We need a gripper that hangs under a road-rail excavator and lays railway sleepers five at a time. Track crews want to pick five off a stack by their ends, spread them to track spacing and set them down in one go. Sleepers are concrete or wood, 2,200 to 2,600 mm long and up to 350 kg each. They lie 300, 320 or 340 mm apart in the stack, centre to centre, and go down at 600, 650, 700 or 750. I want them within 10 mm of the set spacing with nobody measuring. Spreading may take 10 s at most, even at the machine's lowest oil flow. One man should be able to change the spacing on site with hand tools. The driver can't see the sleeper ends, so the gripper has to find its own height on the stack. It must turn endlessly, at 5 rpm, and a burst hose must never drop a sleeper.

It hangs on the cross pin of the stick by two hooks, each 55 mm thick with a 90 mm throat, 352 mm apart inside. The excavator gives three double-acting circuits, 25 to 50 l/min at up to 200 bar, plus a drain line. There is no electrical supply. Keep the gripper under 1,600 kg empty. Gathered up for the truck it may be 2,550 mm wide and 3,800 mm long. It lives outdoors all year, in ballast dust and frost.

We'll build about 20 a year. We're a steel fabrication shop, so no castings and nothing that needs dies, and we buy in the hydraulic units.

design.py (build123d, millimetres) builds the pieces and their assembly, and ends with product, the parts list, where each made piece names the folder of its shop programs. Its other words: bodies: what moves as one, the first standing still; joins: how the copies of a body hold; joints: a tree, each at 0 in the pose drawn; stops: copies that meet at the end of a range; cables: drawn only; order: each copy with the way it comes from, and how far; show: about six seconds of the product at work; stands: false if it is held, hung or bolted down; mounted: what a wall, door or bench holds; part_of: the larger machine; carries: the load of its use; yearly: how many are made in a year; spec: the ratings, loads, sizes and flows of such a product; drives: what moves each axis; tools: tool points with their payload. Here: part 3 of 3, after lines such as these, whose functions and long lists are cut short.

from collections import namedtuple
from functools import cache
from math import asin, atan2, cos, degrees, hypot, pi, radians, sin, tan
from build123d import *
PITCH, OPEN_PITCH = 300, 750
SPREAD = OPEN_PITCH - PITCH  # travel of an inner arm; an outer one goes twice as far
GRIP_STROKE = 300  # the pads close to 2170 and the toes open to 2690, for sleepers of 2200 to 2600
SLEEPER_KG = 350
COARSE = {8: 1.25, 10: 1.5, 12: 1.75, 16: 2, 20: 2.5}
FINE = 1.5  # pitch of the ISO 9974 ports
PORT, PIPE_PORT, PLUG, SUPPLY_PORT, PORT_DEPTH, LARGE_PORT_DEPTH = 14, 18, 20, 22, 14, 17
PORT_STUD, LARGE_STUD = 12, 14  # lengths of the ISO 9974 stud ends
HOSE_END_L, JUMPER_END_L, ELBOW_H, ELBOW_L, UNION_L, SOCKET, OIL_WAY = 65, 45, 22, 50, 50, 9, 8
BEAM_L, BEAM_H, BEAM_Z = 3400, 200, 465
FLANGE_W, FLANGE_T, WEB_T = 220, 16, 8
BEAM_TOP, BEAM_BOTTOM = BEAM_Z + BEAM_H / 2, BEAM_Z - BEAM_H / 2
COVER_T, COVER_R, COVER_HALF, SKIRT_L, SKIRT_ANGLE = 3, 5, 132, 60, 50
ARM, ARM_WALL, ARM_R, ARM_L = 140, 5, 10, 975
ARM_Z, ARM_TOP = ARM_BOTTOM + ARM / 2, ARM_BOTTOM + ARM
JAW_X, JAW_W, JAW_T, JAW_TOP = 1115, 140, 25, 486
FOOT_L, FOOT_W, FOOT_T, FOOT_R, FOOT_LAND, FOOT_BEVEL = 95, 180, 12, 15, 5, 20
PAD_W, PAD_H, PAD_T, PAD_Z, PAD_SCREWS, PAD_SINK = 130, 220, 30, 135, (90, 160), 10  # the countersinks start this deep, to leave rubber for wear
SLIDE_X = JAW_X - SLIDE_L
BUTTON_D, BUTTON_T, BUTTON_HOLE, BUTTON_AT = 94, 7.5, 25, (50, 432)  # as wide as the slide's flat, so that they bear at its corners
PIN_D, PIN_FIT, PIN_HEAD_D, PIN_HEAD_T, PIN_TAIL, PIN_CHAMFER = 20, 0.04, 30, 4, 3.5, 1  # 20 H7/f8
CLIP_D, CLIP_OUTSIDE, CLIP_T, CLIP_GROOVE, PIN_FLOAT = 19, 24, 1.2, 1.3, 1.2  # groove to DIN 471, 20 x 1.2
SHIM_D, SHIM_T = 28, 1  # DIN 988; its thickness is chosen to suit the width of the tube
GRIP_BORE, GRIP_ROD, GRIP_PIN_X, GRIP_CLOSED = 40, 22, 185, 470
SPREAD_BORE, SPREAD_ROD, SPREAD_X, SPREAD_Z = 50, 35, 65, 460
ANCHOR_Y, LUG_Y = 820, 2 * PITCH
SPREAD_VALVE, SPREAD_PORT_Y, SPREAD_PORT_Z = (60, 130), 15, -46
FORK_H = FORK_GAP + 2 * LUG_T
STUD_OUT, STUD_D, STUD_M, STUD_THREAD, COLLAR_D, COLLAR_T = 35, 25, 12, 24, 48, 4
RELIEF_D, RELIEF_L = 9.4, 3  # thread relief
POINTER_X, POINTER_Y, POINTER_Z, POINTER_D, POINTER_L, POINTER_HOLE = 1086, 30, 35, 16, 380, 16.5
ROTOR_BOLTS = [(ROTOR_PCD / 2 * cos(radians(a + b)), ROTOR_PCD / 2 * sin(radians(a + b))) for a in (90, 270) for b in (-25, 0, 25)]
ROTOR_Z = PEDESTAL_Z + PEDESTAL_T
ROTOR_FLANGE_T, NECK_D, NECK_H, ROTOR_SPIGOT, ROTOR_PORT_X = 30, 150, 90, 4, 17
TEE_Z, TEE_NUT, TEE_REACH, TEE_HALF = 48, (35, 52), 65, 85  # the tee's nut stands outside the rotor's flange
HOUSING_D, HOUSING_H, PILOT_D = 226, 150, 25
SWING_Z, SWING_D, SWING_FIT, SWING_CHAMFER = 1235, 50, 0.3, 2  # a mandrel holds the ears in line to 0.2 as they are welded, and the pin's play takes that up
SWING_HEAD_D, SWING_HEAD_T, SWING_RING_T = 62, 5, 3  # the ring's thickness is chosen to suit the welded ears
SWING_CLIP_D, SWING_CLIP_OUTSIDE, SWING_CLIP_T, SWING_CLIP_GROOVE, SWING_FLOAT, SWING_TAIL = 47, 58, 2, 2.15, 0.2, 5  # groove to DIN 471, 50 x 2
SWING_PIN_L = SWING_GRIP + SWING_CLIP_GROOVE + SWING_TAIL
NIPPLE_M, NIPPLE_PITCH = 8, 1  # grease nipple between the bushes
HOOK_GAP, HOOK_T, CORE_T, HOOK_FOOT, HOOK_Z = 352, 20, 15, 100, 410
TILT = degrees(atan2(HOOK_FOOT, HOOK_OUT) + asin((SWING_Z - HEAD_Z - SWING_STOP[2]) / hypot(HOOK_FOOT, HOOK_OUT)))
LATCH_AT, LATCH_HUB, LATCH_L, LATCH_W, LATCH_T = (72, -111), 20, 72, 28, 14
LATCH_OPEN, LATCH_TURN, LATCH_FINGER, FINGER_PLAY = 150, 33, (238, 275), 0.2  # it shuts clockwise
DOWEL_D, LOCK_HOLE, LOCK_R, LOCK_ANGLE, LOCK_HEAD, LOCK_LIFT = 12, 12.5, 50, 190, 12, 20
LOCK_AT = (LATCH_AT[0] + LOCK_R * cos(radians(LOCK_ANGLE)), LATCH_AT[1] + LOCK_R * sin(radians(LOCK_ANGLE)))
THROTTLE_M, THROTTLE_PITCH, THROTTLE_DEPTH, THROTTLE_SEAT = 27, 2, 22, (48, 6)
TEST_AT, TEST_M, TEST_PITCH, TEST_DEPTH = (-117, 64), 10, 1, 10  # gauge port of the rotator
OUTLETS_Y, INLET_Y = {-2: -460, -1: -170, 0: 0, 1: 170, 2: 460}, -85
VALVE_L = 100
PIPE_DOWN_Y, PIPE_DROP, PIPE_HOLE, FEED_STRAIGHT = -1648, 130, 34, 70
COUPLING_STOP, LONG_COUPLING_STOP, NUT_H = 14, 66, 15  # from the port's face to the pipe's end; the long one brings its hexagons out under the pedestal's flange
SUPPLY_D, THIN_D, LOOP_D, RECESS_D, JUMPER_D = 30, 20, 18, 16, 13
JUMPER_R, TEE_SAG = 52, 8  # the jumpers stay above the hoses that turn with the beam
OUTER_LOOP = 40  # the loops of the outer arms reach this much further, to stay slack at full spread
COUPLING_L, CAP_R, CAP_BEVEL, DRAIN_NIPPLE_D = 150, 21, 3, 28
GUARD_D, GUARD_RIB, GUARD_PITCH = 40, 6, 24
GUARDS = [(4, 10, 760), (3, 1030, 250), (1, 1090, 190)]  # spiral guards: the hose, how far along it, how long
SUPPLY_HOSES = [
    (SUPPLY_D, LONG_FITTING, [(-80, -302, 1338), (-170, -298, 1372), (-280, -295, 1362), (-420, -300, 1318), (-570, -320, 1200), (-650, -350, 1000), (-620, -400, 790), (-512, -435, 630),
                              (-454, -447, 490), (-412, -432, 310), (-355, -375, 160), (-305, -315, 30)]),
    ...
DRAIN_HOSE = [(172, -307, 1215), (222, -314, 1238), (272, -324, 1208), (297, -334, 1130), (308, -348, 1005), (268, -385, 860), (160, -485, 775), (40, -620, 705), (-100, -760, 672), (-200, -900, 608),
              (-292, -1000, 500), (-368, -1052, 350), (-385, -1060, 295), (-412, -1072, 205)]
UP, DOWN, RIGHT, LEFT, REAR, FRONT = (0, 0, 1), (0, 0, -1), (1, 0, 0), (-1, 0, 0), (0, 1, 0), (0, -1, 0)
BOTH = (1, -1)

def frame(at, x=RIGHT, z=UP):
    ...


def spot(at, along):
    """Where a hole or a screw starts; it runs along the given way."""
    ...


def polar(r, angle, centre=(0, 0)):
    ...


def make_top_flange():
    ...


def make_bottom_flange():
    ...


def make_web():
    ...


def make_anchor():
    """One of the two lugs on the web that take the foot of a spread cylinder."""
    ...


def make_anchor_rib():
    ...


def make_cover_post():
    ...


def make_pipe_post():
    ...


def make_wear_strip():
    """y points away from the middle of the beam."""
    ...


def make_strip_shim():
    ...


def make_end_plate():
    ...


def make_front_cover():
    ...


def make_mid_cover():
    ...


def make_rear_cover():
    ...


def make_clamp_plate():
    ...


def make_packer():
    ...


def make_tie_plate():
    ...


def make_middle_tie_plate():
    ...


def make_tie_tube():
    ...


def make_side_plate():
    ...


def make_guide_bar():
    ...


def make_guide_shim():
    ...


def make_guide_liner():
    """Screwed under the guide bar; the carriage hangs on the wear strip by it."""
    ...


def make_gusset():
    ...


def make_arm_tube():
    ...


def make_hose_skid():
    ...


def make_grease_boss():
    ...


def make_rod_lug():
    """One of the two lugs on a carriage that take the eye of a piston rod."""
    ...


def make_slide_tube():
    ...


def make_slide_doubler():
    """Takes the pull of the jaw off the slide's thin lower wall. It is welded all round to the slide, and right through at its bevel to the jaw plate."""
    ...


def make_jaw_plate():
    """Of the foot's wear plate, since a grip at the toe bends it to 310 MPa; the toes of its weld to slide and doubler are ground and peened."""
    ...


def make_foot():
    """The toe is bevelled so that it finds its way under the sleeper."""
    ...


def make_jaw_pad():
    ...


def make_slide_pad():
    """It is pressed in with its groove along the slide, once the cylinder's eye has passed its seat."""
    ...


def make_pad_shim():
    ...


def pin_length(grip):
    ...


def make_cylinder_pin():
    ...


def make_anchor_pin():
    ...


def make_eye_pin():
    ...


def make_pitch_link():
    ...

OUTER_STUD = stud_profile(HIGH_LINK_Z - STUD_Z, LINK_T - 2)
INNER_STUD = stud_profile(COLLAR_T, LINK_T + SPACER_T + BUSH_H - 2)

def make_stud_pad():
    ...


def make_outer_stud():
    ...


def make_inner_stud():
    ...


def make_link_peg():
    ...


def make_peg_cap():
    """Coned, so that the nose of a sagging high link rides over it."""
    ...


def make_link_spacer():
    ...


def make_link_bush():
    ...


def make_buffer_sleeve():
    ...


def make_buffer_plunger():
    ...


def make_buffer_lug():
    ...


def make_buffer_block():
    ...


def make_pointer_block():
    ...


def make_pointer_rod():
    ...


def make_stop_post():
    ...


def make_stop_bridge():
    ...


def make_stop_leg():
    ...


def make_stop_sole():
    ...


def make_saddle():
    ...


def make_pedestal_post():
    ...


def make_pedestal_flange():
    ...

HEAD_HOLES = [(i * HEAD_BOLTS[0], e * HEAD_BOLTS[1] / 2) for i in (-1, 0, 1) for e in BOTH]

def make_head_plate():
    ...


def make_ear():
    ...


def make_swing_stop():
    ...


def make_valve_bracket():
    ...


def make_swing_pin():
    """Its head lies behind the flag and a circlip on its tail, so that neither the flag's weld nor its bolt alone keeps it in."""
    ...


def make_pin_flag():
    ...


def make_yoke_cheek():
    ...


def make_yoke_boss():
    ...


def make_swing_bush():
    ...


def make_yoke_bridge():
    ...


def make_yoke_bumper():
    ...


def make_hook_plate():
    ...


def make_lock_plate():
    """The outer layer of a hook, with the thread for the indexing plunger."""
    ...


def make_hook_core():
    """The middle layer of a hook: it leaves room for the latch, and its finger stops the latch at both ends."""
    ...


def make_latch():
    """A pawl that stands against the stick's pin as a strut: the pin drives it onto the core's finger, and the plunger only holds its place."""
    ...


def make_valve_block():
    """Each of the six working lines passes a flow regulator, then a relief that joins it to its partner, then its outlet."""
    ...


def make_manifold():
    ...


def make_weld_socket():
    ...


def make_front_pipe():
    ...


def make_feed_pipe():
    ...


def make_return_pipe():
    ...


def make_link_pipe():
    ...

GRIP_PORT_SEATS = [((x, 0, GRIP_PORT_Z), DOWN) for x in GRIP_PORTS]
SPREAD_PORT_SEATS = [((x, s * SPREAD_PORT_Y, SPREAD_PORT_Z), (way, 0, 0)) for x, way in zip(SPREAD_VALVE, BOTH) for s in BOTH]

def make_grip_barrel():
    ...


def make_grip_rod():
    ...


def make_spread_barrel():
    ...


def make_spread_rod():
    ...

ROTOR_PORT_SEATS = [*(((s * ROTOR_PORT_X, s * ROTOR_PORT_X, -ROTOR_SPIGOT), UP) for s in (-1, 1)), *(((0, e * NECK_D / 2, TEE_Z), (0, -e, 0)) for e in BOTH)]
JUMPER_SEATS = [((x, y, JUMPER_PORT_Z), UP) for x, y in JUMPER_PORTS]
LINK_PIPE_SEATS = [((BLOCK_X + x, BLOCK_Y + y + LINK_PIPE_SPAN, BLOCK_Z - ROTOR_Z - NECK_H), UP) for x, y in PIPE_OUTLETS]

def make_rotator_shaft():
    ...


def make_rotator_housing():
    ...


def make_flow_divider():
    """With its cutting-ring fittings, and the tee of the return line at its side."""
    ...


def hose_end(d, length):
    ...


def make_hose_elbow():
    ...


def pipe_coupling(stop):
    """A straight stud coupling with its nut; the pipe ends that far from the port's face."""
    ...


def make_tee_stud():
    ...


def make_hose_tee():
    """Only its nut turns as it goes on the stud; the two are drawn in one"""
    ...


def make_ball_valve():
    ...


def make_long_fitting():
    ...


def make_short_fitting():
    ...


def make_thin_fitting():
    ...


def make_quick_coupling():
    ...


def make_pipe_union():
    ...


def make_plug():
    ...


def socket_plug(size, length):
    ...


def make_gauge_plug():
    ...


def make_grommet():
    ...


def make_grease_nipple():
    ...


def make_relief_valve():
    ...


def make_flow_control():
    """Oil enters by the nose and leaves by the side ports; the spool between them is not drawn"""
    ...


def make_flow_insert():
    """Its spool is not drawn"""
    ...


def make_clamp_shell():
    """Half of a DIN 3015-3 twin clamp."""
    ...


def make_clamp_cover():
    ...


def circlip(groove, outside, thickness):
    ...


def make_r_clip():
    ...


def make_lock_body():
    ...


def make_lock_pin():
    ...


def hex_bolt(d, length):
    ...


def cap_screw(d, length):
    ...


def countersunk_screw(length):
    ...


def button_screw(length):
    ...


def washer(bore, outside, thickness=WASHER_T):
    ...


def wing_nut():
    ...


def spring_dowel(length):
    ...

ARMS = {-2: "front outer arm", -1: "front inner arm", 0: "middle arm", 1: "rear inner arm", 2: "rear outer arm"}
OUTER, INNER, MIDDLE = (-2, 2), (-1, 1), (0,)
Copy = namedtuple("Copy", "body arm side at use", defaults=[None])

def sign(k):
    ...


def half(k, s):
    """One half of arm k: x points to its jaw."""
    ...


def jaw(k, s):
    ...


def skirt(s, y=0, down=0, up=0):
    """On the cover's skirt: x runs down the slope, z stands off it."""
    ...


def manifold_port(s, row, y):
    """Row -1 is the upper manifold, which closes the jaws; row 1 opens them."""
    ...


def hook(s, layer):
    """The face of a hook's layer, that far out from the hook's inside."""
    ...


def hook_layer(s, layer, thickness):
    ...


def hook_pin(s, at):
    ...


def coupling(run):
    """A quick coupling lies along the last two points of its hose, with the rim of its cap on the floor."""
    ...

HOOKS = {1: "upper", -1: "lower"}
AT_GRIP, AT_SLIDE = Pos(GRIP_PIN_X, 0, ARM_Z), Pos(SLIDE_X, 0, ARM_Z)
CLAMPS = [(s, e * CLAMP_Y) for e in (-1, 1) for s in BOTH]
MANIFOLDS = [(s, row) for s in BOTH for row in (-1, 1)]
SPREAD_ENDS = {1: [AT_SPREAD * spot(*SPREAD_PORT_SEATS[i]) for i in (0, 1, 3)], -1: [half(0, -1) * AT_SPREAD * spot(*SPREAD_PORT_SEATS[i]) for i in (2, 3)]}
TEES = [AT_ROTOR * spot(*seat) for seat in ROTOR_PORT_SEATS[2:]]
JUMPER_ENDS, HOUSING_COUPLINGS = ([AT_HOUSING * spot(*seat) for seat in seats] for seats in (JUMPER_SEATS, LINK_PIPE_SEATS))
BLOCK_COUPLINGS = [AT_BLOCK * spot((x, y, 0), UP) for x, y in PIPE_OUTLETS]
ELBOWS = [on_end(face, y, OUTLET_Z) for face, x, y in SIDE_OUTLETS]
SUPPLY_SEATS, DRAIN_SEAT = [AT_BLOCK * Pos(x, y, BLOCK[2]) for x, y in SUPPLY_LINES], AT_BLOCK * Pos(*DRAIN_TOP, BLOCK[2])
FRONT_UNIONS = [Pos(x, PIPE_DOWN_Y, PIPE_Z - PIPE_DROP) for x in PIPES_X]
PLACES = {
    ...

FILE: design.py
    "Lock plate": [Copy("suspension", None, s, hook_layer(s, HOOK_T + CORE_T, HOOK_T)) for s in BOTH],
    "Lock body": [Copy("suspension", None, s, hook_pin(s, LOCK_AT)) for s in BOTH],
    "Hook core": [Copy("suspension", None, s, hook_layer(s, HOOK_T, CORE_T)) for s in BOTH],
    "Latch dowel": [Copy("suspension", None, s, hook_layer(s, 0, 2 * HOOK_T + CORE_T) * Pos(*LATCH_AT)) for s in BOTH],
    "Latch": [Copy(f"{HOOKS[s]} latch", None, s, hook_layer(s, HOOK_T + (CORE_T - LATCH_T) / 2, LATCH_T) * Pos(*LATCH_AT) * Rot(0, 0, LATCH_OPEN)) for s in BOTH],
    "Lock pin": [Copy(f"{HOOKS[s]} lock pin", None, s, hook_pin(s, LOCK_AT)) for s in BOTH],
}


def places(piece):
    return [copy.at for copy in PLACES[piece]]


def names(piece, **wanted):
    """The names of a piece's copies, or of those with that body, arm or side."""
    return [f"{piece}-{i}" for i, copy in enumerate(PLACES[piece], 1) if all(getattr(copy, key) == value for key, value in wanted.items())]


def name(piece, **wanted):
    return names(piece, **wanted)[0]


if __name__ == "__main__":
    assembly = Compound(children=[
        *[at * make_bottom_flange() for at in places("Bottom flange")],  # Bottom flange
        *[at * make_web() for at in places("Web")],  # Web
        *[at * make_top_flange() for at in places("Top flange")],  # Top flange
        *[at * make_anchor() for at in places("Anchor")],  # Anchor
        *[at * make_anchor_rib() for at in places("Anchor rib")],  # Anchor rib
        *[at * make_cover_post() for at in places("Cover post")],  # Cover post
        *[at * make_pipe_post() for at in places("Pipe post")],  # Pipe post
        *[at * make_strip_shim() for at in places("Strip shim")],  # Strip shim
        *[at * make_wear_strip() for at in places("Wear strip")],  # Wear strip
        *[at * countersunk_screw(25) for at in places("Strip screw")],  # Strip screw
        *[at * make_end_plate() for at in places("End plate")],  # End plate
        *[at * countersunk_screw(30) for at in places("End screw")],  # End screw
        *[at * make_packer() for at in places("Packer")],  # Packer
        *[at * hex_bolt(12, 35) for at in places("Packer bolt")],  # Packer bolt
        *[at * make_front_cover() for at in places("Front cover")],  # Front cover
        *[at * make_mid_cover() for at in places("Mid cover")],  # Mid cover
        *[at * make_rear_cover() for at in places("Rear cover")],  # Rear cover
        *[at * button_screw(16) for at in places("Cover screw")],  # Cover screw
        *[at * make_clamp_plate() for at in places("Clamp plate")],  # Clamp plate
        *[at * make_clamp_shell() for at in places("Clamp base")],  # Clamp base
        *[at * make_clamp_shell() for at in places("Clamp cap")],  # Clamp cap
        *[at * make_clamp_cover() for at in places("Clamp cover")],  # Clamp cover
        *[at * hex_bolt(8, 50) for at in places("Clamp bolt")],  # Clamp bolt
        *[at * make_manifold() for at in places("Manifold")],  # Manifold
        *[at * make_weld_socket() for at in places("Weld socket")],  # Weld socket
        *[at * make_ball_valve() for at in places("Ball valve")],  # Ball valve
        *[at * make_flow_divider() for at in places("Flow divider")],  # Flow divider
        *[at * cap_screw(8, 55) for at in places("Divider screw")],  # Divider screw
        *[at * make_front_pipe() for at in places("Front pipe")],  # Front pipe
        *[at * make_feed_pipe() for at in places("Feed pipe")],  # Feed pipe
        *[at * make_return_pipe() for at in places("Return pipe")],  # Return pipe
        *[at * make_grommet() for at in places("Grommet")],  # Grommet
        *[at * make_pipe_union() for at in places("Pipe union")],  # Pipe union
        *[at * make_spread_barrel() for at in places("Spread barrel")],  # Spread barrel
        *[at * make_spread_rod() for at in places("Spread rod")],  # Spread rod
        *[at * socket_plug(PORT, PORT_STUD) for at in places("Port plug")],  # Port plug
        *[at * make_eye_pin() for at in places("Eye pin")],  # Eye pin
        *[at * make_cylinder_pin() for at in places("Cylinder pin")],  # Cylinder pin
        *[at * washer(PIN_D + 0.1, SHIM_D, SHIM_T) for at in places("Shim ring")],  # Shim ring
        *[at * circlip(CLIP_D, CLIP_OUTSIDE, CLIP_T) for at in places("Circlip")],  # Circlip
        *[at * make_tie_plate() for at in places("Tie plate")],  # Tie plate
        *[at * make_middle_tie_plate() for at in places("Middle tie plate")],  # Middle tie plate
        *[at * make_tie_tube() for at in places("Tie tube")],  # Tie tube
        *[at * make_side_plate() for at in places("Side plate")],  # Side plate
        *[at * make_guide_bar() for at in places("Guide bar")],  # Guide bar
        *[at * make_guide_shim() for at in places("Guide shim")],  # Guide shim
        *[at * make_guide_liner() for at in places("Guide liner")],  # Guide liner
        *[at * hex_bolt(8, 25) for at in places("Liner screw")],  # Liner screw
        *[at * make_arm_tube() for at in places("Arm tube")],  # Arm tube
        *[at * make_gusset() for at in places("Gusset")],  # Gusset
        *[at * make_hose_skid() for at in places("Hose skid")],  # Hose skid
        *[at * make_grease_boss() for at in places("Grease boss")],  # Grease boss
        *[at * make_rod_lug() for at in places("Rod lug")],  # Rod lug
        *[at * make_grip_barrel() for at in places("Grip barrel")],  # Grip barrel
        *[at * make_anchor_pin() for at in places("Anchor pin")],  # Anchor pin
        *[at * make_grip_rod() for at in places("Grip rod")],  # Grip rod
        *[at * make_slide_tube() for at in places("Slide tube")],  # Slide tube
        *[at * make_slide_doubler() for at in places("Slide doubler")],  # Slide doubler
        *[at * make_pad_shim() for at in places("Pad shim")],  # Pad shim
        *[at * make_slide_pad() for at in places("Slide pad")],  # Slide pad
        *[at * make_jaw_plate() for at in places("Jaw plate")],  # Jaw plate
        *[at * make_foot() for at in places("Foot")],  # Foot
        *[at * make_jaw_pad() for at in places("Jaw pad")],  # Jaw pad
        *[at * countersunk_screw(30) for at in places("Pad screw")],  # Pad screw
        *[at * make_stud_pad() for at in places("Stud pad")],  # Stud pad
        *[at * make_outer_stud() for at in places("Outer stud")],  # Outer stud
        *[at * make_inner_stud() for at in places("Inner stud")],  # Inner stud
        *[at * make_link_peg() for at in places("Link peg")],  # Link peg
        *[at * make_peg_cap() for at in places("Peg cap")],  # Peg cap
        *[at * countersunk_screw(20) for at in places("Peg screw")],  # Peg screw
        *[at * make_pitch_link() for at in places("Pitch link")],  # Pitch link
        *[at * make_link_spacer() for at in places("Link spacer")],  # Link spacer
        *[at * make_link_bush() for at in places("Link bush")],  # Link bush
        *[at * washer(13, 29) for at in places("Spring washer")],  # Spring washer
        *[at * wing_nut() for at in places("Wing nut")],  # Wing nut
        *[at * make_buffer_sleeve() for at in places("Buffer sleeve")],  # Buffer sleeve
        *[at * make_buffer_plunger() for at in places("Buffer plunger")],  # Buffer plunger
        *[at * make_r_clip() for at in places("R clip")],  # R clip
        *[at * make_buffer_lug() for at in places("Buffer lug")],  # Buffer lug
        *[at * make_buffer_block() for at in places("Buffer block")],  # Buffer block
        *[at * make_pointer_block() for at in places("Pointer block")],  # Pointer block
        *[at * make_pointer_rod() for at in places("Pointer rod")],  # Pointer rod
        *[at * hex_bolt(8, 16) for at in places("Pointer screw")],  # Pointer screw
        *[at * make_stop_post() for at in places("Stop post")],  # Stop post
        *[at * make_stop_bridge() for at in places("Stop bridge")],  # Stop bridge
        *[at * hex_bolt(10, 25) for at in places("Bridge bolt")],  # Bridge bolt
        *[at * make_stop_leg() for at in places("Stop leg")],  # Stop leg
        *[at * make_stop_sole() for at in places("Stop sole")],  # Stop sole
        *[at * washer(17, 30) for at in places("Stop washer")],  # Stop washer
        *[at * hex_bolt(16, 35) for at in places("Stop bolt")],  # Stop bolt
        *[at * make_saddle() for at in places("Saddle")],  # Saddle
        *[at * washer(17, 30) for at in places("Saddle washer")],  # Saddle washer
        *[at * cap_screw(16, 40) for at in places("Saddle bolt")],  # Saddle bolt
        *[at * make_pedestal_post() for at in places("Pedestal post")],  # Pedestal post
        *[at * make_pedestal_flange() for at in places("Pedestal flange")],  # Pedestal flange
        *[at * cap_screw(16, 70) for at in places("Rotor bolt")],  # Rotor bolt
        *[at * make_rotator_shaft() for at in places("Rotator shaft")],  # Rotator shaft
        *[at * pipe_coupling(LONG_COUPLING_STOP) for at in places("Long coupling")],  # Long coupling
        *[at * make_tee_stud() for at in places("Tee stud")],  # Tee stud
        *[at * make_hose_tee() for at in places("Hose tee")],  # Hose tee
        *[at * make_rotator_housing() for at in places("Rotator housing")],  # Rotator housing
        *[at * make_head_plate() for at in places("Head plate")],  # Head plate
        *[at * cap_screw(16, 60) for at in places("Head bolt")],  # Head bolt
        *[at * make_ear() for at in places("Ear")],  # Ear
        *[at * make_swing_stop() for at in places("Swing stop")],  # Swing stop
        *[at * make_valve_bracket() for at in places("Valve bracket")],  # Valve bracket
        *[at * make_valve_block() for at in places("Valve block")],  # Valve block
        *[at * cap_screw(10, 140) for at in places("Block bolt")],  # Block bolt
        *[at * make_flow_control() for at in places("Flow control")],  # Flow control
        *[at * make_flow_insert() for at in places("Flow insert")],  # Flow insert
        *[at * make_relief_valve() for at in places("Relief valve")],  # Relief valve
        *[at * make_relief_valve() for at in places("Opening relief")],  # Opening relief
        *[at * make_gauge_plug() for at in places("Gauge plug")],  # Gauge plug
        *[at * socket_plug(TEST_M, 8) for at in places("Test plug")],  # Test plug
        *[at * make_long_fitting() for at in places("Long fitting")],  # Long fitting
        *[at * make_short_fitting() for at in places("Short fitting")],  # Short fitting
        *[at * make_thin_fitting() for at in places("Thin fitting")],  # Thin fitting
        *[at * pipe_coupling(COUPLING_STOP) for at in places("Pipe coupling")],  # Pipe coupling
        *[at * make_link_pipe() for at in places("Link pipe")],  # Link pipe
        *[at * hose_end(22, HOSE_END_L) for at in places("Hose end")],  # Hose end
        *[at * hose_end(18, JUMPER_END_L) for at in places("Jumper end")],  # Jumper end
        *[at * make_plug() for at in places("Plug")],  # Plug
        *[at * make_quick_coupling() for at in places("Quick coupling")],  # Quick coupling
        *[at * make_hose_elbow() for at in places("Hose elbow")],  # Hose elbow
        *[at * make_swing_pin() for at in places("Swing pin")],  # Swing pin
        *[at * washer(SWING_D + 0.1, SWING_HEAD_D, SWING_RING_T) for at in places("Swing ring")],  # Swing ring
        *[at * circlip(SWING_CLIP_D, SWING_CLIP_OUTSIDE, SWING_CLIP_T) for at in places("Swing circlip")],  # Swing circlip
        *[at * make_pin_flag() for at in places("Pin flag")],  # Pin flag

        *[at * hex_bolt(12, 30) for at in places("Flag bolt")],  # Flag bolt
        *[at * make_yoke_boss() for at in places("Yoke boss")],  # Yoke boss
        *[at * make_grease_nipple() for at in places("Grease nipple")],  # Grease nipple
        *[at * make_yoke_cheek() for at in places("Yoke cheek")],  # Yoke cheek
        *[at * make_yoke_bridge() for at in places("Yoke bridge")],  # Yoke bridge
        *[at * make_yoke_bumper() for at in places("Yoke bumper")],  # Yoke bumper
        *[at * make_swing_bush() for at in places("Swing bush")],  # Swing bush
        *[at * washer(21, 37) for at in places("Strap washer")],  # Strap washer
        *[at * hex_bolt(20, 25) for at in places("Strap bolt")],  # Strap bolt
        *[at * make_hook_plate() for at in places("Hook plate")],  # Hook plate
        *[at * make_lock_plate() for at in places("Lock plate")],  # Lock plate
        *[at * make_hook_core() for at in places("Hook core")],  # Hook core
        *[at * spring_dowel(55) for at in places("Latch dowel")],  # Latch dowel
        *[at * make_latch() for at in places("Latch")],  # Latch
        *[at * make_lock_body() for at in places("Lock body")],  # Lock body
        *[at * make_lock_pin() for at in places("Lock pin")],  # Lock pin
    ])


# ======================================================================== pieces
STEEL, GREY, PALE, DARK, ZINC = "structural steel S355", "#8a9492 paint", "#b4babd paint", "#55524f paint", "zinc steel"


def made(material, finish, *pieces):
    return {piece: {"folder": piece.lower().replace(" ", "_"), "material": material, "finish": finish} for piece in pieces}


def male(d, length, pitch=FINE):
    return [{"male": True, "d": d, "pitch": pitch, "from": [0, 0, 0], "to": [0, 0, -length]}]


def female(d, depth, seats, pitch=FINE):
    return [{"male": False, "d": d, "pitch": pitch, "from": list(at), "to": list(Vector(at) + Vector(along) * depth)} for at, along in seats]


def unit(what, grams, finish=ZINC, material="steel", **more):
    return {"bought": what, "finish": finish, "material": material, "grams": grams, **more}


ROTATOR = "rotator with hydraulic vane motor, 10 t, 2000 Nm at 200 bar, endless, four oil ducts DN12"
GRIP_CYLINDER = "hydraulic cylinder 40/22 x 300, 200 bar, with twin pilot check valve and a 1.3 orifice in the cap"
SPREAD_CYLINDER = "hydraulic cylinder 50/35 x 900, 200 bar, spherical eyes 20, with twin pilot check valve"
INDEX_PLUNGER = "spring-loaded indexing plunger M20x1.5, pin 12, lift 20, with pull ring"
PIECES = {
    **made(STEEL, GREY, "Bottom flange", "Web", "Top flange", "Anchor", "Anchor rib", "Cover post", "Pipe post", "End plate", "Packer", "Tie plate", "Middle tie plate", "Tie tube",
           "Side plate", "Guide bar", "Arm tube", "Gusset", "Hose skid", "Grease boss", "Rod lug", "Slide tube", "Slide doubler", "Stud pad", "Outer stud", "Inner stud", "Link peg", "Buffer sleeve",
           "Buffer lug", "Buffer block", "Pointer block", "Stop post", "Stop bridge", "Stop leg", "Stop sole", "Saddle", "Pedestal post", "Pedestal flange", "Yoke boss", "Yoke cheek",
           "Yoke bridge", "Yoke bumper", "Hook plate", "Lock plate", "Hook core"),
    **made("mild steel S235", PALE, "Front cover", "Mid cover", "Rear cover", "Clamp plate"),
    **made(STEEL, DARK, "Head plate", "Ear", "Swing stop", "Valve bracket", "Pin flag"),
    **made(STEEL, ZINC, "Pitch link", "Manifold", "Weld socket", "Latch", "Pointer rod", "Guide liner"),
    **made("mild steel S235", ZINC, "Front pipe", "Feed pipe", "Return pipe", "Link pipe"),
    **made("galvanised steel DX51D", ZINC, "Strip shim", "Guide shim"),
    **made("alloy steel 42CrMo4", ZINC, "Cylinder pin", "Anchor pin", "Eye pin"),
    **made("alloy steel 42CrMo4", DARK, "Swing pin"),
    **made("steel C45", ZINC, "Buffer plunger", "Link bush", "Link spacer", "Peg cap"),
    **made("wear steel 450 HB", GREY, "Jaw plate", "Foot"),
    **made("PA6", "#e6e4da plastic", "Wear strip", "Slide pad"),
    **made("acetal (POM)", "#e6e4da plastic", "Pad shim"),
    **made("TPU", "black plastic", "Jaw pad"),
    **made("phosphor bronze", "bronze", "Swing bush"),
    **made("aluminium 6061-T6", "aluminium", "Valve block"),
    **{piece: {"bought": size} for piece, size in {
        "Strip screw": "ISO10642 M8x25", "End screw": "ISO10642 M8x30", "Pad screw": "ISO10642 M8x30", "Cover screw": "ISO7380 M8x16", "Packer bolt": "ISO4017 M12x35",
        "Clamp bolt": "ISO4017 M8x50", "Divider screw": "ISO4762 M8x55", "Wing nut": "DIN315 M12", "Pointer screw": "ISO4017 M8x16", "Stop washer": "ISO7089 M16",
        "Stop bolt": "ISO4017 M16x35", "Saddle washer": "ISO7089 M16", "Saddle bolt": "ISO4762 M16x40", "Rotor bolt": "ISO4762 M16x70", "Head bolt": "ISO4762 M16x60", "Block bolt": "ISO4762 M10x140",
        "Liner screw": "ISO4017 M8x25", "Peg screw": "ISO10642 M8x20", "Bridge bolt": "ISO4017 M10x25", "Flag bolt": "ISO4017 M12x30", "Strap washer": "ISO7089 M20",
        "Strap bolt": "ISO4017 M20x25"}.items()},
    "Rotator housing": unit(ROTATOR, 40000, "#232326 paint", threads=female(16, 32, [((x, y, HOUSING_H), DOWN) for x, y in HEAD_HOLES], 2)
                            + female(PORT, PORT_DEPTH, JUMPER_SEATS) + female(PIPE_PORT, PORT_DEPTH, LINK_PIPE_SEATS)),
    "Rotator shaft": unit(ROTATOR, 24000, "#232326 paint", threads=female(16, ROTOR_FLANGE_T, [((x, y, 0), UP) for x, y in ROTOR_BOLTS], 2) + female(PIPE_PORT, PORT_DEPTH, ROTOR_PORT_SEATS)),
    "Grip barrel": unit(GRIP_CYLINDER, 4300, "black paint", threads=female(PORT, PORT_DEPTH, GRIP_PORT_SEATS)),
    "Grip rod": unit(GRIP_CYLINDER, 2000, "chrome"),
    "Spread barrel": unit(SPREAD_CYLINDER, 12500, "black paint", threads=female(PORT, PORT_DEPTH, SPREAD_PORT_SEATS)),
    "Spread rod": unit(SPREAD_CYLINDER, 10800, "chrome"),
    "Flow divider": unit("flow divider and combiner 50:50, 40 l/min, with 15L fittings and tee", 1700, "aluminium", "aluminium"),
    "Relief valve": unit("two-way cross-port relief cartridge M20x1.5, 50 to 210 bar", 260, threads=male(PLUG, LARGE_STUD)),
    "Opening relief": unit("direct-acting relief cartridge M20x1.5, nose to side, 50 to 210 bar", 220, threads=male(PLUG, LARGE_STUD)),
    "Flow control": unit("flow control cartridge M27x2, pressure-compensated, with free reverse flow, adjustable to 50 l/min", 250, threads=male(THROTTLE_M, 13, THROTTLE_PITCH)),
    "Flow insert": unit("screw-in flow regulator M18x1.5, pressure-compensated, with free reverse flow, ordered preset from 3 to 50 l/min", 16, threads=male(PIPE_PORT, PORT_STUD)),
    "Gauge plug": unit("screw plug DIN 910 M14x1.5 with seal", 28, "blackened steel", threads=male(PORT, PORT_STUD)),
    "Test plug": unit("screw plug DIN 908 M10x1 with seal", 8, threads=male(TEST_M, 8, TEST_PITCH)),
    "Pipe coupling": unit("stud coupling 15L, M18x1.5, with cutting ring and nut, ISO 8434-1", 90, threads=male(PIPE_PORT, PORT_STUD)),
    "Long coupling": unit("extended stud coupling 15L, M18x1.5, with cutting ring and nut, ISO 8434-1", 200, threads=male(PIPE_PORT, PORT_STUD)),
    "Ball valve": unit("ball valve DN8, 400 bar, M14x1.5, with hose end", 400, threads=male(PORT, PORT_STUD)),
    "Hose end": unit("stud coupling M14x1.5, ISO 9974, with swivel hose end DN8", 120, threads=male(PORT, PORT_STUD)),
    "Jumper end": unit("stud coupling M14x1.5, ISO 9974, with compact swivel hose end DN6", 70, threads=male(PORT, PORT_STUD)),
    "Port plug": unit("screw plug DIN 908 M14x1.5 with seal", 18, threads=male(PORT, PORT_STUD)),
    "Grease nipple": unit("grease nipple DIN 71412 A M8x1", 5, threads=male(NIPPLE_M, 8, NIPPLE_PITCH)),
    "Grommet": unit("push-in pipe bush 15 x 34 x 16", 18, "black rubber", "rubber NBR"),
    "Spring washer": unit("conical spring washer DIN 6796 M12", 12, material="spring steel"),
    "Latch dowel": unit("slotted spring pin ISO 8752 12 x 55", 32, "blackened steel", "spring steel"),
    "Hose elbow": unit("adjustable elbow M14x1.5, ISO 8434-1, with compact swivel hose end DN6", 160, threads=male(PORT, PORT_STUD)),
    "Tee stud": unit("extended stud coupling 15L, M18x1.5, without nut, ISO 8434-1", 100,
                     threads=male(PIPE_PORT, PORT_STUD) + [{"male": True, "d": SUPPLY_PORT, "pitch": FINE, "from": [0, 0, TEE_NUT[0]], "to": [0, 0, TEE_NUT[0] + PORT_STUD]}]),
    "Hose tee": unit("swivel-nut branch tee 15L with two swivel hose ends DN8, ISO 8434-1", 400, threads=female(SUPPLY_PORT, PORT_STUD, [((0, 0, TEE_NUT[0]), UP)])),
    "Long fitting": unit("hose end DN19, long, with stud M22x1.5", 750, "#c9b48c paint", threads=male(SUPPLY_PORT, LARGE_STUD)),
    "Short fitting": unit("hose end DN19 with stud M22x1.5", 520, threads=male(SUPPLY_PORT, LARGE_STUD)),
    "Thin fitting": unit("hose end DN10 with stud M22x1.5", 190, threads=male(SUPPLY_PORT, LARGE_STUD)),
    "Quick coupling": unit("quick coupling plug ISO 7241-A with hose end and dust cap", 650, "#7a7058 paint"),
    "Pipe union": unit("cutting-ring union 15L with hose end, ISO 8434-1", 150),
    "Plug": unit("screw plug DIN 910 M20x1.5 with seal", 65, threads=male(PLUG, LARGE_STUD)),
    "Clamp base": unit("twin pipe clamp DIN 3015-3, group 4D, for 30, lower shell", 20, "#3f7f78 plastic", "PP"),
    "Clamp cap": unit("twin pipe clamp DIN 3015-3, group 4D, for 30, upper shell", 20, "#3f7f78 plastic", "PP"),
    "Clamp cover": unit("cover plate DIN 3015-3, group 4D", 55),
    "Shim ring": unit("shim ring DIN 988 20 x 28 x 1", 2),
    "Circlip": unit("snap ring without lugs for shaft 20, groove 19 x 1.3", 2, "blackened steel", "spring steel"),
    "Swing ring": unit("support ring DIN 988 50 x 62 x 3", 25, material="spring steel"),
    "Swing circlip": unit("snap ring without lugs for shaft 50, groove 47 x 2.15", 14, "blackened steel", "spring steel"),
    "R clip": unit("spring cotter R-clip for a tube of 50, wire 4", 35, material="spring steel", flexible=True),
    "Lock body": unit(INDEX_PLUNGER, 70, threads=male(PLUG, HOOK_T - 1)),
    "Lock pin": unit(INDEX_PLUNGER, 120),
}
for stud, profile in (("Outer stud", OUTER_STUD), ("Inner stud", INNER_STUD)):
    top = profile[0][1]
    PIECES[stud]["threads"] = [{"male": True, "d": STUD_M, "pitch": COARSE[STUD_M], "from": [0, 0, top], "to": [0, 0, top - STUD_THREAD + RELIEF_L]}]


# ======================================================================== joins
def pairs(first, second, how, keys=("arm", "side")):
    """Joins each copy of the first piece to the copies of the second that share its arm and side."""
    alike = lambda a, b: all(getattr(a, key) == getattr(b, key) or not getattr(b, key) and key == "side" for key in keys)
    return [[f"{first}-{i}", f"{second}-{j}", how] for i, a in enumerate(PLACES[first], 1) for j, b in enumerate(PLACES[second], 1) if alike(a, b)]


# Welds are MAG fillets; those inside the carriages are bevelled and dressed flush, so that they clear the wear strips.
# The beam is welded in a jig and straightened; each carriage is welded round a gauge of its section.
WELDS = [("Web", "Bottom flange"), ("Web", "Top flange"), ("Anchor", "Web"), *(("Anchor rib", piece) for piece in ("Web", "Bottom flange", "Top flange")),
         ("Cover post", "Top flange"), ("Pipe post", "Top flange"), ("Pedestal post", "Saddle"), ("Pedestal post", "Pedestal flange"),
         *((piece, tie) for piece in ("Side plate", "Arm tube", "Tie tube") for tie in ("Tie plate", "Middle tie plate")),
         *((piece, "Side plate") for piece in ("Arm tube", "Guide bar", "Gusset", "Rod lug")),
         *((piece, "Arm tube") for piece in ("Gusset", "Hose skid", "Grease boss", "Stud pad", "Buffer sleeve", "Buffer lug", "Buffer block", "Pointer block", "Stop post")),
         ("Outer stud", "Stud pad"), ("Inner stud", "Stud pad"), ("Slide doubler", "Slide tube"), ("Slide doubler", "Jaw plate"),
         ("Slide tube", "Jaw plate"), ("Jaw plate", "Foot"), ("Stop leg", "Stop sole"), ("Ear", "Head plate"), ("Swing stop", "Head plate"), ("Valve bracket", "Head plate"),
         ("Pin flag", "Swing pin"), ("Yoke cheek", "Yoke boss"), ("Yoke cheek", "Yoke bridge"), ("Yoke bumper", "Yoke bridge"), ("Hook plate", "Hook core"), ("Lock plate", "Hook core")]
JOINS = [
    *(join for first, second in WELDS for join in pairs(first, second, "weld")),
    *pairs("Link peg", "Stud pad", "weld", ("arm", "side", "use")), *pairs("Weld socket", "Manifold", "weld", ("side", "use")),
    *([name("Hook plate", side=s), yoke, "weld"] for s in BOTH for yoke in names("Yoke cheek") + names("Yoke bridge")),
    *([plate, "Front cover-1" if y < 0 else "Mid cover-1", "weld"] for plate, (s, y) in zip(names("Clamp plate"), CLAMPS)),
    *pairs("Slide pad", "Slide tube", "press"),  # the fit only holds them on the way in; then the arm shuts them in
    *pairs("Swing bush", "Yoke boss", "press"), *pairs("Grommet", "Top flange", "press"), *pairs("Latch dowel", "Hook plate", "press"), *pairs("Latch dowel", "Lock plate", "press"),
    *([grommet, pipe_, "press"] for grommet, pipe_ in zip(names("Grommet"), names("Front pipe"))),
    *pairs("Clamp cap", "Manifold", "clamp"),
    *([clip_, pin_, "snap"] for clip_, pin_ in zip(names("Circlip"), names("Cylinder pin") + names("Anchor pin") + names("Eye pin"))),
    ["Swing circlip-1", "Swing pin-1", "snap"],
    *pairs("R clip", "Buffer sleeve", "snap"),
    # The pipes are not crimped for good: cutting rings bite into them under union nuts, which can be undone
    *([pipe_, end, "crimp"] for pipe_, union in zip([*names("Front pipe"), "Feed pipe-1", "Return pipe-1"], names("Pipe union") + names("Long coupling")) for end in (union, "Flow divider-1")),
    *([pipe_, end, "crimp"] for use in ("block", "housing") for pipe_, end in zip(names("Link pipe"), names("Pipe coupling", use=use))),
]

# ======================================================================== joints and drives
JAWS = [(k, s) for k in ARMS for s in BOTH]
ENDS = {-1: "front", 1: "rear"}
GRIP_BAR, OPEN_BAR, SPREAD_BAR, ROTATE_BAR = 140, 100, 100, 200  # relief settings
GRIP_N = round(GRIP_BAR / 10 * pi / 4 * (GRIP_BORE**2 - GRIP_ROD**2), -2)
SPREAD_N = round(SPREAD_BAR / 10 * pi / 4 * SPREAD_BORE**2, -2)


def point(at, *offset):
    return [round(v, 2) for v in (at * Pos(*offset or (0, 0, 0))).position]


def way(at, local=UP):
    return [round(v, 5) for v in (at * Pos(*local)).position - at.position]


def grip(k, s):
    return jaw(k, s).replace("jaw", "grip")


BODIES = {}
for piece, copies in PLACES.items():
    for number, copy in enumerate(copies, 1):
        BODIES.setdefault("beam" if copy.body == ARMS[0] else copy.body, []).append(f"{piece}-{number}")
BODIES = {"head": BODIES.pop("head"), **BODIES}


def carrier(k):
    return ARMS[k] if k else "beam"


JOINTS = [
    {"name": "swing", "type": "hinge", "on": "head", "moves": "suspension", "at": [0, 0, SWING_Z], "axis": REAR, "range": [0, 2 * TILT], "holds_by": "load"},
    {"name": "rotate", "type": "hinge", "on": "head", "moves": "beam", "at": [0, 0, ROTOR_Z + NECK_H], "axis": UP},
    *({"name": f"{ENDS[e]} spread", "type": "slide", "on": "beam", "moves": ARMS[2 * e], "at": [0, 2 * e * PITCH, BEAM_Z], "axis": [0, e, 0], "range": [0, 2 * SPREAD]} for e in ENDS),
    # An inner arm has no cylinder: the outer arm's links draw it out once their slots are used up, and the buffers push it home.
    *({"name": f"{ENDS[e]} drag", "type": "slide", "on": "beam", "moves": ARMS[e], "at": [0, e * PITCH, BEAM_Z], "axis": [0, e, 0], "range": [0, SPREAD],
       "after": {f"{ENDS[e]} spread": SPREAD}} for e in ENDS),
    *({"name": grip(k, s), "type": "slide", "on": carrier(k), "moves": jaw(k, s), "at": [s * (SLIDE_X + sum(BUTTON_AT) / 2), k * PITCH, ARM_Z], "axis": [s, 0, 0], "range": [0, GRIP_STROKE]}
      for k, s in JAWS),
    *({"name": f"{HOOKS[s]} lock", "type": "slide", "on": "suspension", "moves": f"{HOOKS[s]} lock pin", "at": point(hook_pin(s, LOCK_AT)), "axis": way(hook_pin(s, LOCK_AT)),
       "range": [0, LOCK_LIFT], "holds_by": [name("Lock body", side=s), name("Lock pin", side=s)]} for s in BOTH),
    *({"name": f"{HOOKS[s]} latch", "type": "hinge", "on": "suspension", "moves": f"{HOOKS[s]} latch", "at": point(hook(s, HOOK_T + CORE_T / 2), *LATCH_AT, 0), "axis": way(hook(s, 0), DOWN),
       "range": [0, LATCH_TURN], "after": {f"{HOOKS[s]} lock": LOCK_LIFT}, "holds_by": [name("Lock pin", side=s), name("Latch", side=s)]} for s in BOTH),
]
# The stops are those of the widest setting, pitch 300 to 750; other holes in the plungers and links shorten the travel.
STOPS = [
    {"joint": "swing", "at": 0, "between": [name("Lock plate", side=-1), "Swing stop-2"]},
    {"joint": "swing", "at": 2 * TILT, "between": [name("Lock plate", side=1), "Swing stop-1"]},
    *({"joint": f"{ENDS[e]} spread", "at": at, "between": [name("Spread rod", side=e), name("Spread barrel", side=e)]} for e in ENDS for at in (0, 2 * SPREAD)),
    *({"joint": f"{ENDS[e]} drag", "at": 0, "between": [names("Buffer plunger", arm=e, side=1)[e > 0], name("Buffer block", side=1)]} for e in ENDS),
    *({"joint": f"{ENDS[e]} drag", "at": SPREAD, "between": [name("Pitch link", arm=e, side=1), names("Link peg", side=1)[e > 0]]} for e in ENDS),
    *({"joint": grip(k, s), "at": at, "between": [name("Grip rod", arm=k, side=s), name("Grip barrel", arm=k, side=s)]} for k, s in JAWS for at in (0, GRIP_STROKE)),
    *({"joint": f"{HOOKS[s]} latch", "at": at, "between": [name("Latch", side=s), name("Hook core", side=s)]} for s in BOTH for at in (0, LATCH_TURN)),
]
# Trapped oil holds the rotator, and its relief stops it: from 5 rpm the fully loaded and spread beam runs on 18 degrees.
DRIVES = [
    {"joint": "rotate", "by": ["Rotator housing-1", "Rotator shaft-1"], "rated": 2000, "peak": 2000, "speed": 30, "brake": False},
    *({"joint": f"{ENDS[e]} spread", "by": [name("Spread barrel", side=e), name("Spread rod", side=e)], "rated": SPREAD_N, "peak": SPREAD_N, "speed": 150, "brake": True} for e in ENDS),
    *({"joint": grip(k, s), "by": [name("Grip barrel", arm=k, side=s), name("Grip rod", arm=k, side=s)], "rated": GRIP_N, "peak": GRIP_N, "speed": 60, "brake": True} for k, s in JAWS),
]


# ======================================================================== order of assembly
def put(copies, source=UP, travel=150, **more):
    copies = [copies] if isinstance(copies, str) else copies
    return [{"put": copies, **(more or {"from": list(source), "travel": travel})}] if copies else []


def axial(piece, travel=100, local=UP, **wanted):
    """Each copy comes in along its own axis; those that come the same way go in together."""
    batches = {}
    for copy_name in names(piece, **wanted):
        batches.setdefault(tuple(way(PLACES[piece][int(copy_name.rpartition("-")[2]) - 1].at, local)), []).append(copy_name)
    return [step for source, copies in batches.items() for step in put(copies, source, travel)]


def group(title, steps, source=UP, travel=150, **more):
    return [{"group": title, "steps": steps}, *put(f"@{title}", source, travel, **more)]


def jaw_steps(k, s):
    own, out, back = dict(arm=k, side=s), (s, 0, 0), (-s, 0, 0)
    return group(jaw(k, s), [
        *put(names("Slide tube", **own)), *put(names("Slide doubler", **own), DOWN), *put(names("Jaw plate", **own), out), *put(names("Foot", **own), DOWN),
        *put(names("Jaw pad", **own), back), *axial("Pad screw", 50, **own),
        *put(names("Grip barrel", **own) + names("Grip rod", **own), back, GRIP_CLOSED),
        *axial("Cylinder pin", 140, DOWN, body=jaw(k, s)), *axial("Shim ring", 20, body=jaw(k, s)), *axial("Circlip", 20, body=jaw(k, s)),
        *axial("Pad shim", 30, **own), *axial("Slide pad", 30, **own)], out, ARM_L + 30)


def arm_steps(k):
    own, end = dict(arm=k), sign(k)
    steps = [*put(names("Tie plate", **own) + names("Middle tie plate", **own)), *put(names("Tie tube", **own), DOWN), *put(names("Side plate", **own), UP, 300)]
    for piece in ("Arm tube", "Guide bar", "Gusset", "Hose skid", "Stud pad", "Outer stud", "Inner stud", "Link peg", "Buffer sleeve", "Buffer lug", "Buffer block", "Pointer block"):
        steps += put(names(piece, **own), UP, 300)
    steps += put(names("Grease boss", **own), DOWN) + put(names("Stop post", **own), UP, 300) + put(names("Rod lug", **own), (0, -end, 0), 200)
    steps += put(names("Guide shim", **own), FRONT, 200) + put(names("Guide liner", **own), FRONT, 200) + axial("Liner screw", 40, **own)
    for s in BOTH:
        steps += jaw_steps(k, s)
    steps += axial("Anchor pin", 170, DOWN, **own) + axial("Shim ring", 20, use="anchor", **own) + axial("Circlip", 20, use="anchor", **own)
    steps += axial("Hose end", use="grip", **own) + axial("Plug", use="grease", **own)
    if k in INNER:
        steps += axial("Buffer plunger", 150, DOWN, **own) + put(names("R clip", **own))
    if k in OUTER:
        for s in BOTH:
            steps += group(f"stop {k + 3} {s}", put(names("Stop sole", side=s, **own)) + put(names("Stop leg", side=s, **own)), DOWN, 300)
        steps += axial("Stop washer", 30, **own) + axial("Stop bolt", 60, **own) + put(names("Stop bridge", **own)) + axial("Bridge bolt", 40, **own)
        steps += put(names("Pointer rod", **own), (0, end, 0), POINTER_L) + axial("Pointer screw", 40, **own)
        steps += put(names("Spread barrel", side=end) + names("Spread rod", side=end), (0, -end, 0), 200) + axial("Hose end", 300, use="spread", side=end)
        steps += axial("Port plug", 30, side=end) + axial("Eye pin", 200, DOWN, **own) + axial("Shim ring", 20, use="eye", **own) + axial("Circlip", 20, use="eye", **own)
    return group(ARMS[k], steps, (0, end or 1, 0), BEAM_L / 2 + ANCHOR_Y + 100)


def hook_steps(s):
    out, inner, outer = way(hook_pin(s, LOCK_AT)), name("Hook plate", side=s), name("Lock plate", side=s)
    return group(f"{HOOKS[s]} hook", put(inner) + put(names("Hook core", side=s), out, 50) + put(outer, out, 50), out, 100)


def manifold_steps(s):
    off = way(skirt(s))
    welded = [step for row in (-1, 1) for step in group(f"manifold {s} {row}", put(names("Manifold", side=s, use=row)) + axial("Weld socket", 30, side=s, use=row), off, 60)]
    return [*put(names("Clamp base", side=s), off, 60), *welded, *put(names("Clamp cap", side=s), off, 60), *put(names("Clamp cover", side=s), off, 60),
            *axial("Clamp bolt", 80, side=s), *axial("Ball valve", 40, side=s), *axial("Hose end", 40, use="manifold", side=s)]


OFF_SOCKET = SOCKET + 0.2
LIFT_OVER = lambda e: [[0, 0, 20], [0, e * 300, 0], [0, 0, 200]]
# Each weldment is finished, machined and painted or plated before anything is screwed or pressed to it
# Screws in tapped holes are set with medium threadlocker, and the wing nuts bear on spring washers. Those in the strips' slots are only run down snug.
# The anchors are welded to the loose web and reamed there, since the flanges cover their holes.
ORDER = [
    *put("Bottom flange-1"), *group("web", put("Web-1") + axial("Anchor", 150, RIGHT)), *put("Top flange-1"),
    *axial("Anchor rib", 150, RIGHT), *put(names("Cover post") + names("Pipe post")),
    *axial("Strip shim", 60), *axial("Wear strip", 60, RIGHT), *axial("Strip screw", 50),
    *arm_steps(0), *put("Packer-1", FRONT, BEAM_L / 2 + 100), *axial("Packer bolt", 60),
    *(step for k in (*INNER, *OUTER) for step in arm_steps(k)),
    *(step for s in BOTH for step in put(names("Eye pin", use="foot", side=s), path=[[0, 0, pin_length(FORK_H) + 0.5], [0, -s * 140, 0], [0, 0, -40], [s * 150, 0, 0]])),
    *(step for piece in ("Shim ring", "Circlip") for s in BOTH for step in put(names(piece, use="foot", side=s), path=[[0, 0, -20], [s * 150, 0, 0]])),
    *put(names("Hose end", use="foot"), path=[[0, -30, 0], [150, 0, 0]]),
    *put(names("Pitch link")[:4]), *put(names("Peg cap")), *axial("Peg screw", 40), *put(names("Link spacer")),
    *put(names("Pitch link")[4:]), *put(names("Link bush")), *put(names("Spring washer")), *put(names("Wing nut")),
    *group("pedestal", [
        *put("Saddle-1"), *put(names("Pedestal post")), *put("Pedestal flange-1"), *put(["Rotator shaft-1", "Rotator housing-1"]), *axial("Rotor bolt", 260),
        *axial("Long coupling", 230), *axial("Tee stud", 60), *axial("Jumper end", 40), *axial("Pipe coupling", 40, use="housing")], UP, 200),
    *put(names("Saddle washer"), UP, 30), *put(names("Saddle bolt"), UP, 60),
    *group("front cover", put("Front cover-1") + put(names("Clamp plate")[:2]), path=LIFT_OVER(-1)),
    *group("mid cover", put("Mid cover-1") + put(names("Clamp plate")[2:]), path=LIFT_OVER(1)),
    *put("Rear cover-1"), *axial("Cover screw", 40),
    *(step for s in BOTH for step in manifold_steps(s)), *axial("Plug", 40, use="manifold"),
    *(step for pipe_ in ("Feed pipe-1", "Return pipe-1") for step in put(pipe_, path=[[0, 0, -OFF_SOCKET], [0, -200, 0], [0, 0, 150]])),
    *group("pipework", [*put("Flow divider-1"), *put(names("Front pipe"), FRONT)], path=[[0, -OFF_SOCKET, 0], [0, 0, 150]]), *axial("Divider screw", 80),
    *put(names("Grommet"), path=[[0, 0, -55], [0, -120, 0]]), *put(names("Pipe union"), path=[[0, 0, -25], [0, -120, 0]]),
    *axial("End plate", 60), *axial("End screw", 50),
    *group("head", [*put("Head plate-1"), *put(names("Ear")), *put(names("Swing stop")), *put("Valve bracket-1", FRONT)]), *axial("Head bolt", 300),
    *group("valves", [
        *put("Valve block-1"), *axial("Flow control", 130), *axial("Flow insert", 60), *axial("Hose elbow", 40), *axial("Relief valve", 110), *axial("Opening relief", 110),
        *axial("Gauge plug", 30), *axial("Test plug", 30), *axial("Hose end", 40, use="block"), *axial("Pipe coupling", 40, use="block"),
        *axial("Thin fitting", 40), *axial("Long fitting", 40), *axial("Short fitting", 40)], FRONT, 200),
    *axial("Block bolt", 170), *put(names("Link pipe"), path=[[0, 0, -OFF_SOCKET], [0, -300, 0]]), *axial("Hose tee", 60),
    *group("suspension", [
        *put("Yoke boss-1"), *axial("Yoke cheek", 60), *axial("Yoke bridge", 60), *axial("Yoke bumper", 60), *hook_steps(1), *hook_steps(-1), *axial("Swing bush", 60, DOWN),
        *put(names("Latch"), path=[way(hook(1, 0), (22, 42, 0)), way(hook(1, 0), (200, 0, 0))]), *axial("Latch dowel", 80),
        *(step for s in BOTH for step in put([name("Lock body", side=s), name("Lock pin", side=s)], way(hook_pin(s, LOCK_AT)), 60)),
        *axial("Grease nipple", 30), *axial("Strap washer", 30), *axial("Strap bolt", 50)], UP, 300),
    *group("swing pin", put("Swing pin-1") + put("Pin flag-1", FRONT, SWING_PIN_L), REAR, SWING_PIN_L + 20), *axial("Flag bolt", 50),
    *axial("Swing ring", 20), *axial("Swing circlip", 20),
    *axial("Quick coupling", 40, DOWN),
]

# ======================================================================== hoses
# There are no electrics. The excavator gives 25 to 50 l/min at up to 200 bar on three double-acting circuits, and its pilot lockout stops all of them.
# Every line is metered on its way in and flows back freely, and the reliefs lie after the regulators, so no chamber sees more than its relief's setting.
#   rotate, 200 bar, 3.2 l/min each way: supply hoses 4 and 6, flow inserts, jumpers DN6, vane motor; hose 7 is its drain.
#   grip, closing 140 bar and 32 l/min, opening 100 bar and 45 l/min: supply hoses 1 and 2, flow inserts, link pipes, two ducts of the rotator, tees, manifolds,
#     hose loops, ten cylinders. Each cylinder's orifice takes 28 bar at 60 mm/s: the jaws run together, and one alone reaches 110 mm/s at most.
#   spread, 100 bar, opening 35 and closing 18 l/min: supply hoses 3 and 5, flow controls, link pipes, two ducts, feed and return pipe, flow divider, front pipes,
#     recess hoses, two cylinders. The divider passes 35 l/min both ways.
#   The pilot check valves on all twelve cylinders hold the load if a hose bursts.
# The gripper's own hoses are compact, SAE 100R17, 210 bar: DN6 bends to R50 and DN8 to R55.
BLACK_HOSE, GREY_HOSE, GUARD = "black rubber", "#4a4f58 rubber", "#5d5a56 plastic"


def leave(body, at, length, local=UP):
    return [body, point(at, *(Vector(local) * length)), way(at, local)]


def enter(body, at, length, local=UP):
    return [body, point(at, *(Vector(local) * length)), way(at, -Vector(local))]


def hose(d, *through, finish=BLACK_HOSE):
    return {"d": d, "finish": finish, "through": list(through)}


def loop_hose(k, s, row):
    """From a manifold out over the arm and back to its cylinder; the loop unfolds as the arm moves away."""
    j, e, arm = row > 0, sign(k) or 1, carrier(k)
    y0, y1, r = OUTLETS_Y[k], k * PITCH, (95 if k else 88) - 8 * j
    mid, more = (y0 + y1) / 2 + sign(k) * 30, OUTER_LOOP if k in OUTER else 0
    return hose(LOOP_D, leave("beam", manifold_port(s, row, y0), HOSE_END_L if j else VALVE_L),
                ["beam", [s * (390 + 15 * j), y0, 742 - 34 * j]],
                ["beam", [s * (690 + more - 12 * j), mid - e * r, 632 - 18 * j]],
                [carrier(sign(k)), [s * (790 + more - 22 * j), mid, 572 - 8 * j], [0, e, -0.3]],
                [arm, [s * (690 + more - 12 * j), mid + e * r, 580 - 16 * j]],
                [arm, [s * (372 + 22 * j), y1 + e * 15, 672 - 24 * j], [-s, 0, 0]],
                enter(arm, half(k, s) * AT_GRIP * spot(*GRIP_PORT_SEATS[j]), HOSE_END_L), finish=GREY_HOSE)


def tee_hose(s, row):
    start, end = point(TEES[row < 0], 0, 0, TEE_REACH), enter("beam", manifold_port(s, row, -row * INLET_Y), HOSE_END_L)
    y, z = start[1], start[2] - TEE_SAG
    r = (z - end[1][2]) / (1 + sin(radians(SKIRT_ANGLE)))
    turn_x = abs(end[1][0]) - r * cos(radians(SKIRT_ANGLE))
    aside = end[1][1] - y
    arc = [(polar(r, angle, (turn_x, z - r)), polar(1, angle - 90), y + aside * share, aside * slope) for angle, share, slope in ((90, 0.5, 0.006), (45, 0.75, 0.005), (0, 0.93, 0.003))]
    return hose(LOOP_D, ["beam", [s * TEE_HALF, *start[1:]], [s, 0, 0]], *(["beam", [s * px, py, pz], [s * dx, dy, dz]] for (px, pz), (dx, dz), py, dy in arc), end)


def jumper(elbow, port):
    """Two quarter turns from an elbow on the valve block up into a port of the rotator."""
    start, end = leave("head", elbow * Pos(0, 0, ELBOW_H), ELBOW_L, RIGHT), enter("head", port, JUMPER_END_L)
    chord = Vector(end[1][:2]) - Vector(start[1][:2])
    turn, near, far = frame(start[1], chord), (JUMPER_R, 0), (chord.length - JUMPER_R, 0)
    bends = [(near, 225), (near, 270), *[(far, 270)] * (far[0] - near[0] > 5), (far, 315), (far, 360)]
    arc = [(polar(JUMPER_R, angle, centre), polar(1, angle + 90)) for centre, angle in bends]
    return hose(JUMPER_D, start, *(["head", point(turn, x, 0, z), way(turn, (dx, 0, dz))] for (x, z), (dx, dz) in arc), end)


def recess_hose(union, end, *run):
    start = leave("beam", FRONT_UNIONS[union], UNION_L, DOWN)
    return hose(RECESS_D, start, ["beam", [start[1][0], PIPE_DOWN_Y + 62, start[1][2] - 62], REAR], *(["beam", at, REAR] for at in run), enter("beam", end, HOSE_END_L))


def spiral_guard(through, start, length):
    """A plastic spiral wrap on part of a hose: its sleeve, and the rib that winds round it."""
    path = Spline(*(Vector(at) for body, at, *heading in through), tangents=(Vector(through[0][2]), Vector(through[-1][2])))
    count = 4 * length // GUARD_PITCH
    shares = [(start + length * i / count) / path.length for i in range(count + 1)]
    stations = [frame(path @ u, (path % u).cross(Vector(REAR)), path % u) for u in shares]
    return [hose(GUARD_D, *(["head", point(at)] for at in stations[::3]), finish=GUARD),
            hose(GUARD_RIB, *(["head", point(at, *polar(GUARD_D / 2, 90 * i), 0)] for i, at in enumerate(stations)), finish=GUARD)]


RECESS_Z = BEAM_BOTTOM + FLANGE_T + RECESS_D / 2 + 1
SUPPLIES = [hose(d, leave("head", seat, length), *(["head", at] for at in run[:-2]), enter("head", coupling(run), 0, DOWN), finish=GREY_HOSE if d < SUPPLY_D else BLACK_HOSE)
            for (d, length, run), seat in zip(SUPPLY_HOSES, SUPPLY_SEATS)]
HOSES = [
    *SUPPLIES,
    *(cable for i, start, length in GUARDS for cable in spiral_guard(SUPPLIES[i]["through"], start, length)),
    hose(THIN_D, leave("head", DRAIN_SEAT, HOSE_END_L), *(["head", at] for at in DRAIN_HOSE[:-1]), finish=GREY_HOSE),
    hose(DRAIN_NIPPLE_D, *(["head", at] for at in DRAIN_HOSE[-2:]), finish="#7a7058 paint"),
    *(jumper(elbow, port) for elbow, port in zip(ELBOWS, JUMPER_ENDS)),
    *(tee_hose(s, row) for s, row in MANIFOLDS),
    *(loop_hose(k, s, row) for k, s in JAWS for row in (-1, 1)),
    recess_hose(0, SPREAD_ENDS[-1][0], (-45, -1350, RECESS_Z), (-45, 0, RECESS_Z), (-45, 380, RECESS_Z)),
    recess_hose(1, SPREAD_ENDS[1][0], (35, -1300, RECESS_Z)),
    recess_hose(2, SPREAD_ENDS[1][1], (75, -1400, RECESS_Z)),
    hose(RECESS_D, leave("beam", SPREAD_ENDS[1][2], HOSE_END_L), ["beam", [0, 0, SPREAD_Z + SPREAD_PORT_Z], [-0.3, 1, 0]], enter("beam", SPREAD_ENDS[-1][1], HOSE_END_L)),
]

PIPE_MOUTHS = [point(at, 0, 0, COUPLING_STOP - 3) for at in BLOCK_COUPLINGS]
ELBOW_MOUTHS = [point(at, ELBOW_L - 3, 0, ELBOW_H) for at in ELBOWS]
FLOWS = [{"of": "hydraulic oil", "bar": bar_, "in": point(SUPPLY_SEATS[i], 0, 0, SUPPLY_HOSES[i][1] - 3), "out": outlet, "bore": bore} for i, bar_, outlet, bore in (
    (0, GRIP_BAR, PIPE_MOUTHS[0], 10), (1, OPEN_BAR, PIPE_MOUTHS[1], 10), (2, SPREAD_BAR, PIPE_MOUTHS[2], 10), (4, SPREAD_BAR, PIPE_MOUTHS[3], 10),
    (5, ROTATE_BAR, ELBOW_MOUTHS[0], 6), (3, ROTATE_BAR, ELBOW_MOUTHS[1], 6))]

JAWS_AT = lambda travel: {grip(k, s): travel for k, s in JAWS}
SPREAD_AT = lambda outer, inner: {f"{end} {kind}": travel for end in ENDS.values() for kind, travel in (("spread", outer), ("drag", inner))}

product = {
    "name": "Five-sleeper laying gripper",
    "yearly": 20,
    "pieces": PIECES,
    "bodies": BODIES,
    "joins": JOINS,
    "joints": JOINTS,
    "stops": STOPS,
    "drives": DRIVES,
    "tools": [{"on": name("Foot", arm=k, side=s), "at": [s * (JAW_X - PAD_T - 15), k * PITCH, FOOT_T], "payload_kg": SLEEPER_KG / 2} for k, s in JAWS],
    "cables": HOSES,
    "order": ORDER,
    "show": [
        {"move": {"swing": TILT, **JAWS_AT(GRIP_STROKE)}, "seconds": 1},
        {"move": JAWS_AT(215), "seconds": 0.5},
        {"move": SPREAD_AT(SPREAD, 0), "seconds": 0.7},
        {"move": SPREAD_AT(2 * SPREAD, SPREAD), "seconds": 0.7},
        {"move": {"rotate": 30}, "seconds": 1.4},
        {"move": JAWS_AT(GRIP_STROKE), "seconds": 0.4},
        {"move": {"rotate": 0, **SPREAD_AT(SPREAD, SPREAD)}, "seconds": 1.4},
        {"move": {**SPREAD_AT(0, 0), **JAWS_AT(0), "swing": 0}, "seconds": 0.8},
    ],
    "stands": False,  # it hangs at work, and is parked on its ten jaws
    "mounted": ["Swing pin-1"],  # the stick holds the two hooks, and they carry this pin
    "part_of": "road-rail excavator",
    "carries": [{"on": names("Foot"), "newtons": round(5 * SLEEPER_KG * 9.81)}],
    "spec": {"flows": FLOWS, "size": [2 * (JAW_X + JAW_T), BEAM_L, None], "grams": 1250000},
}
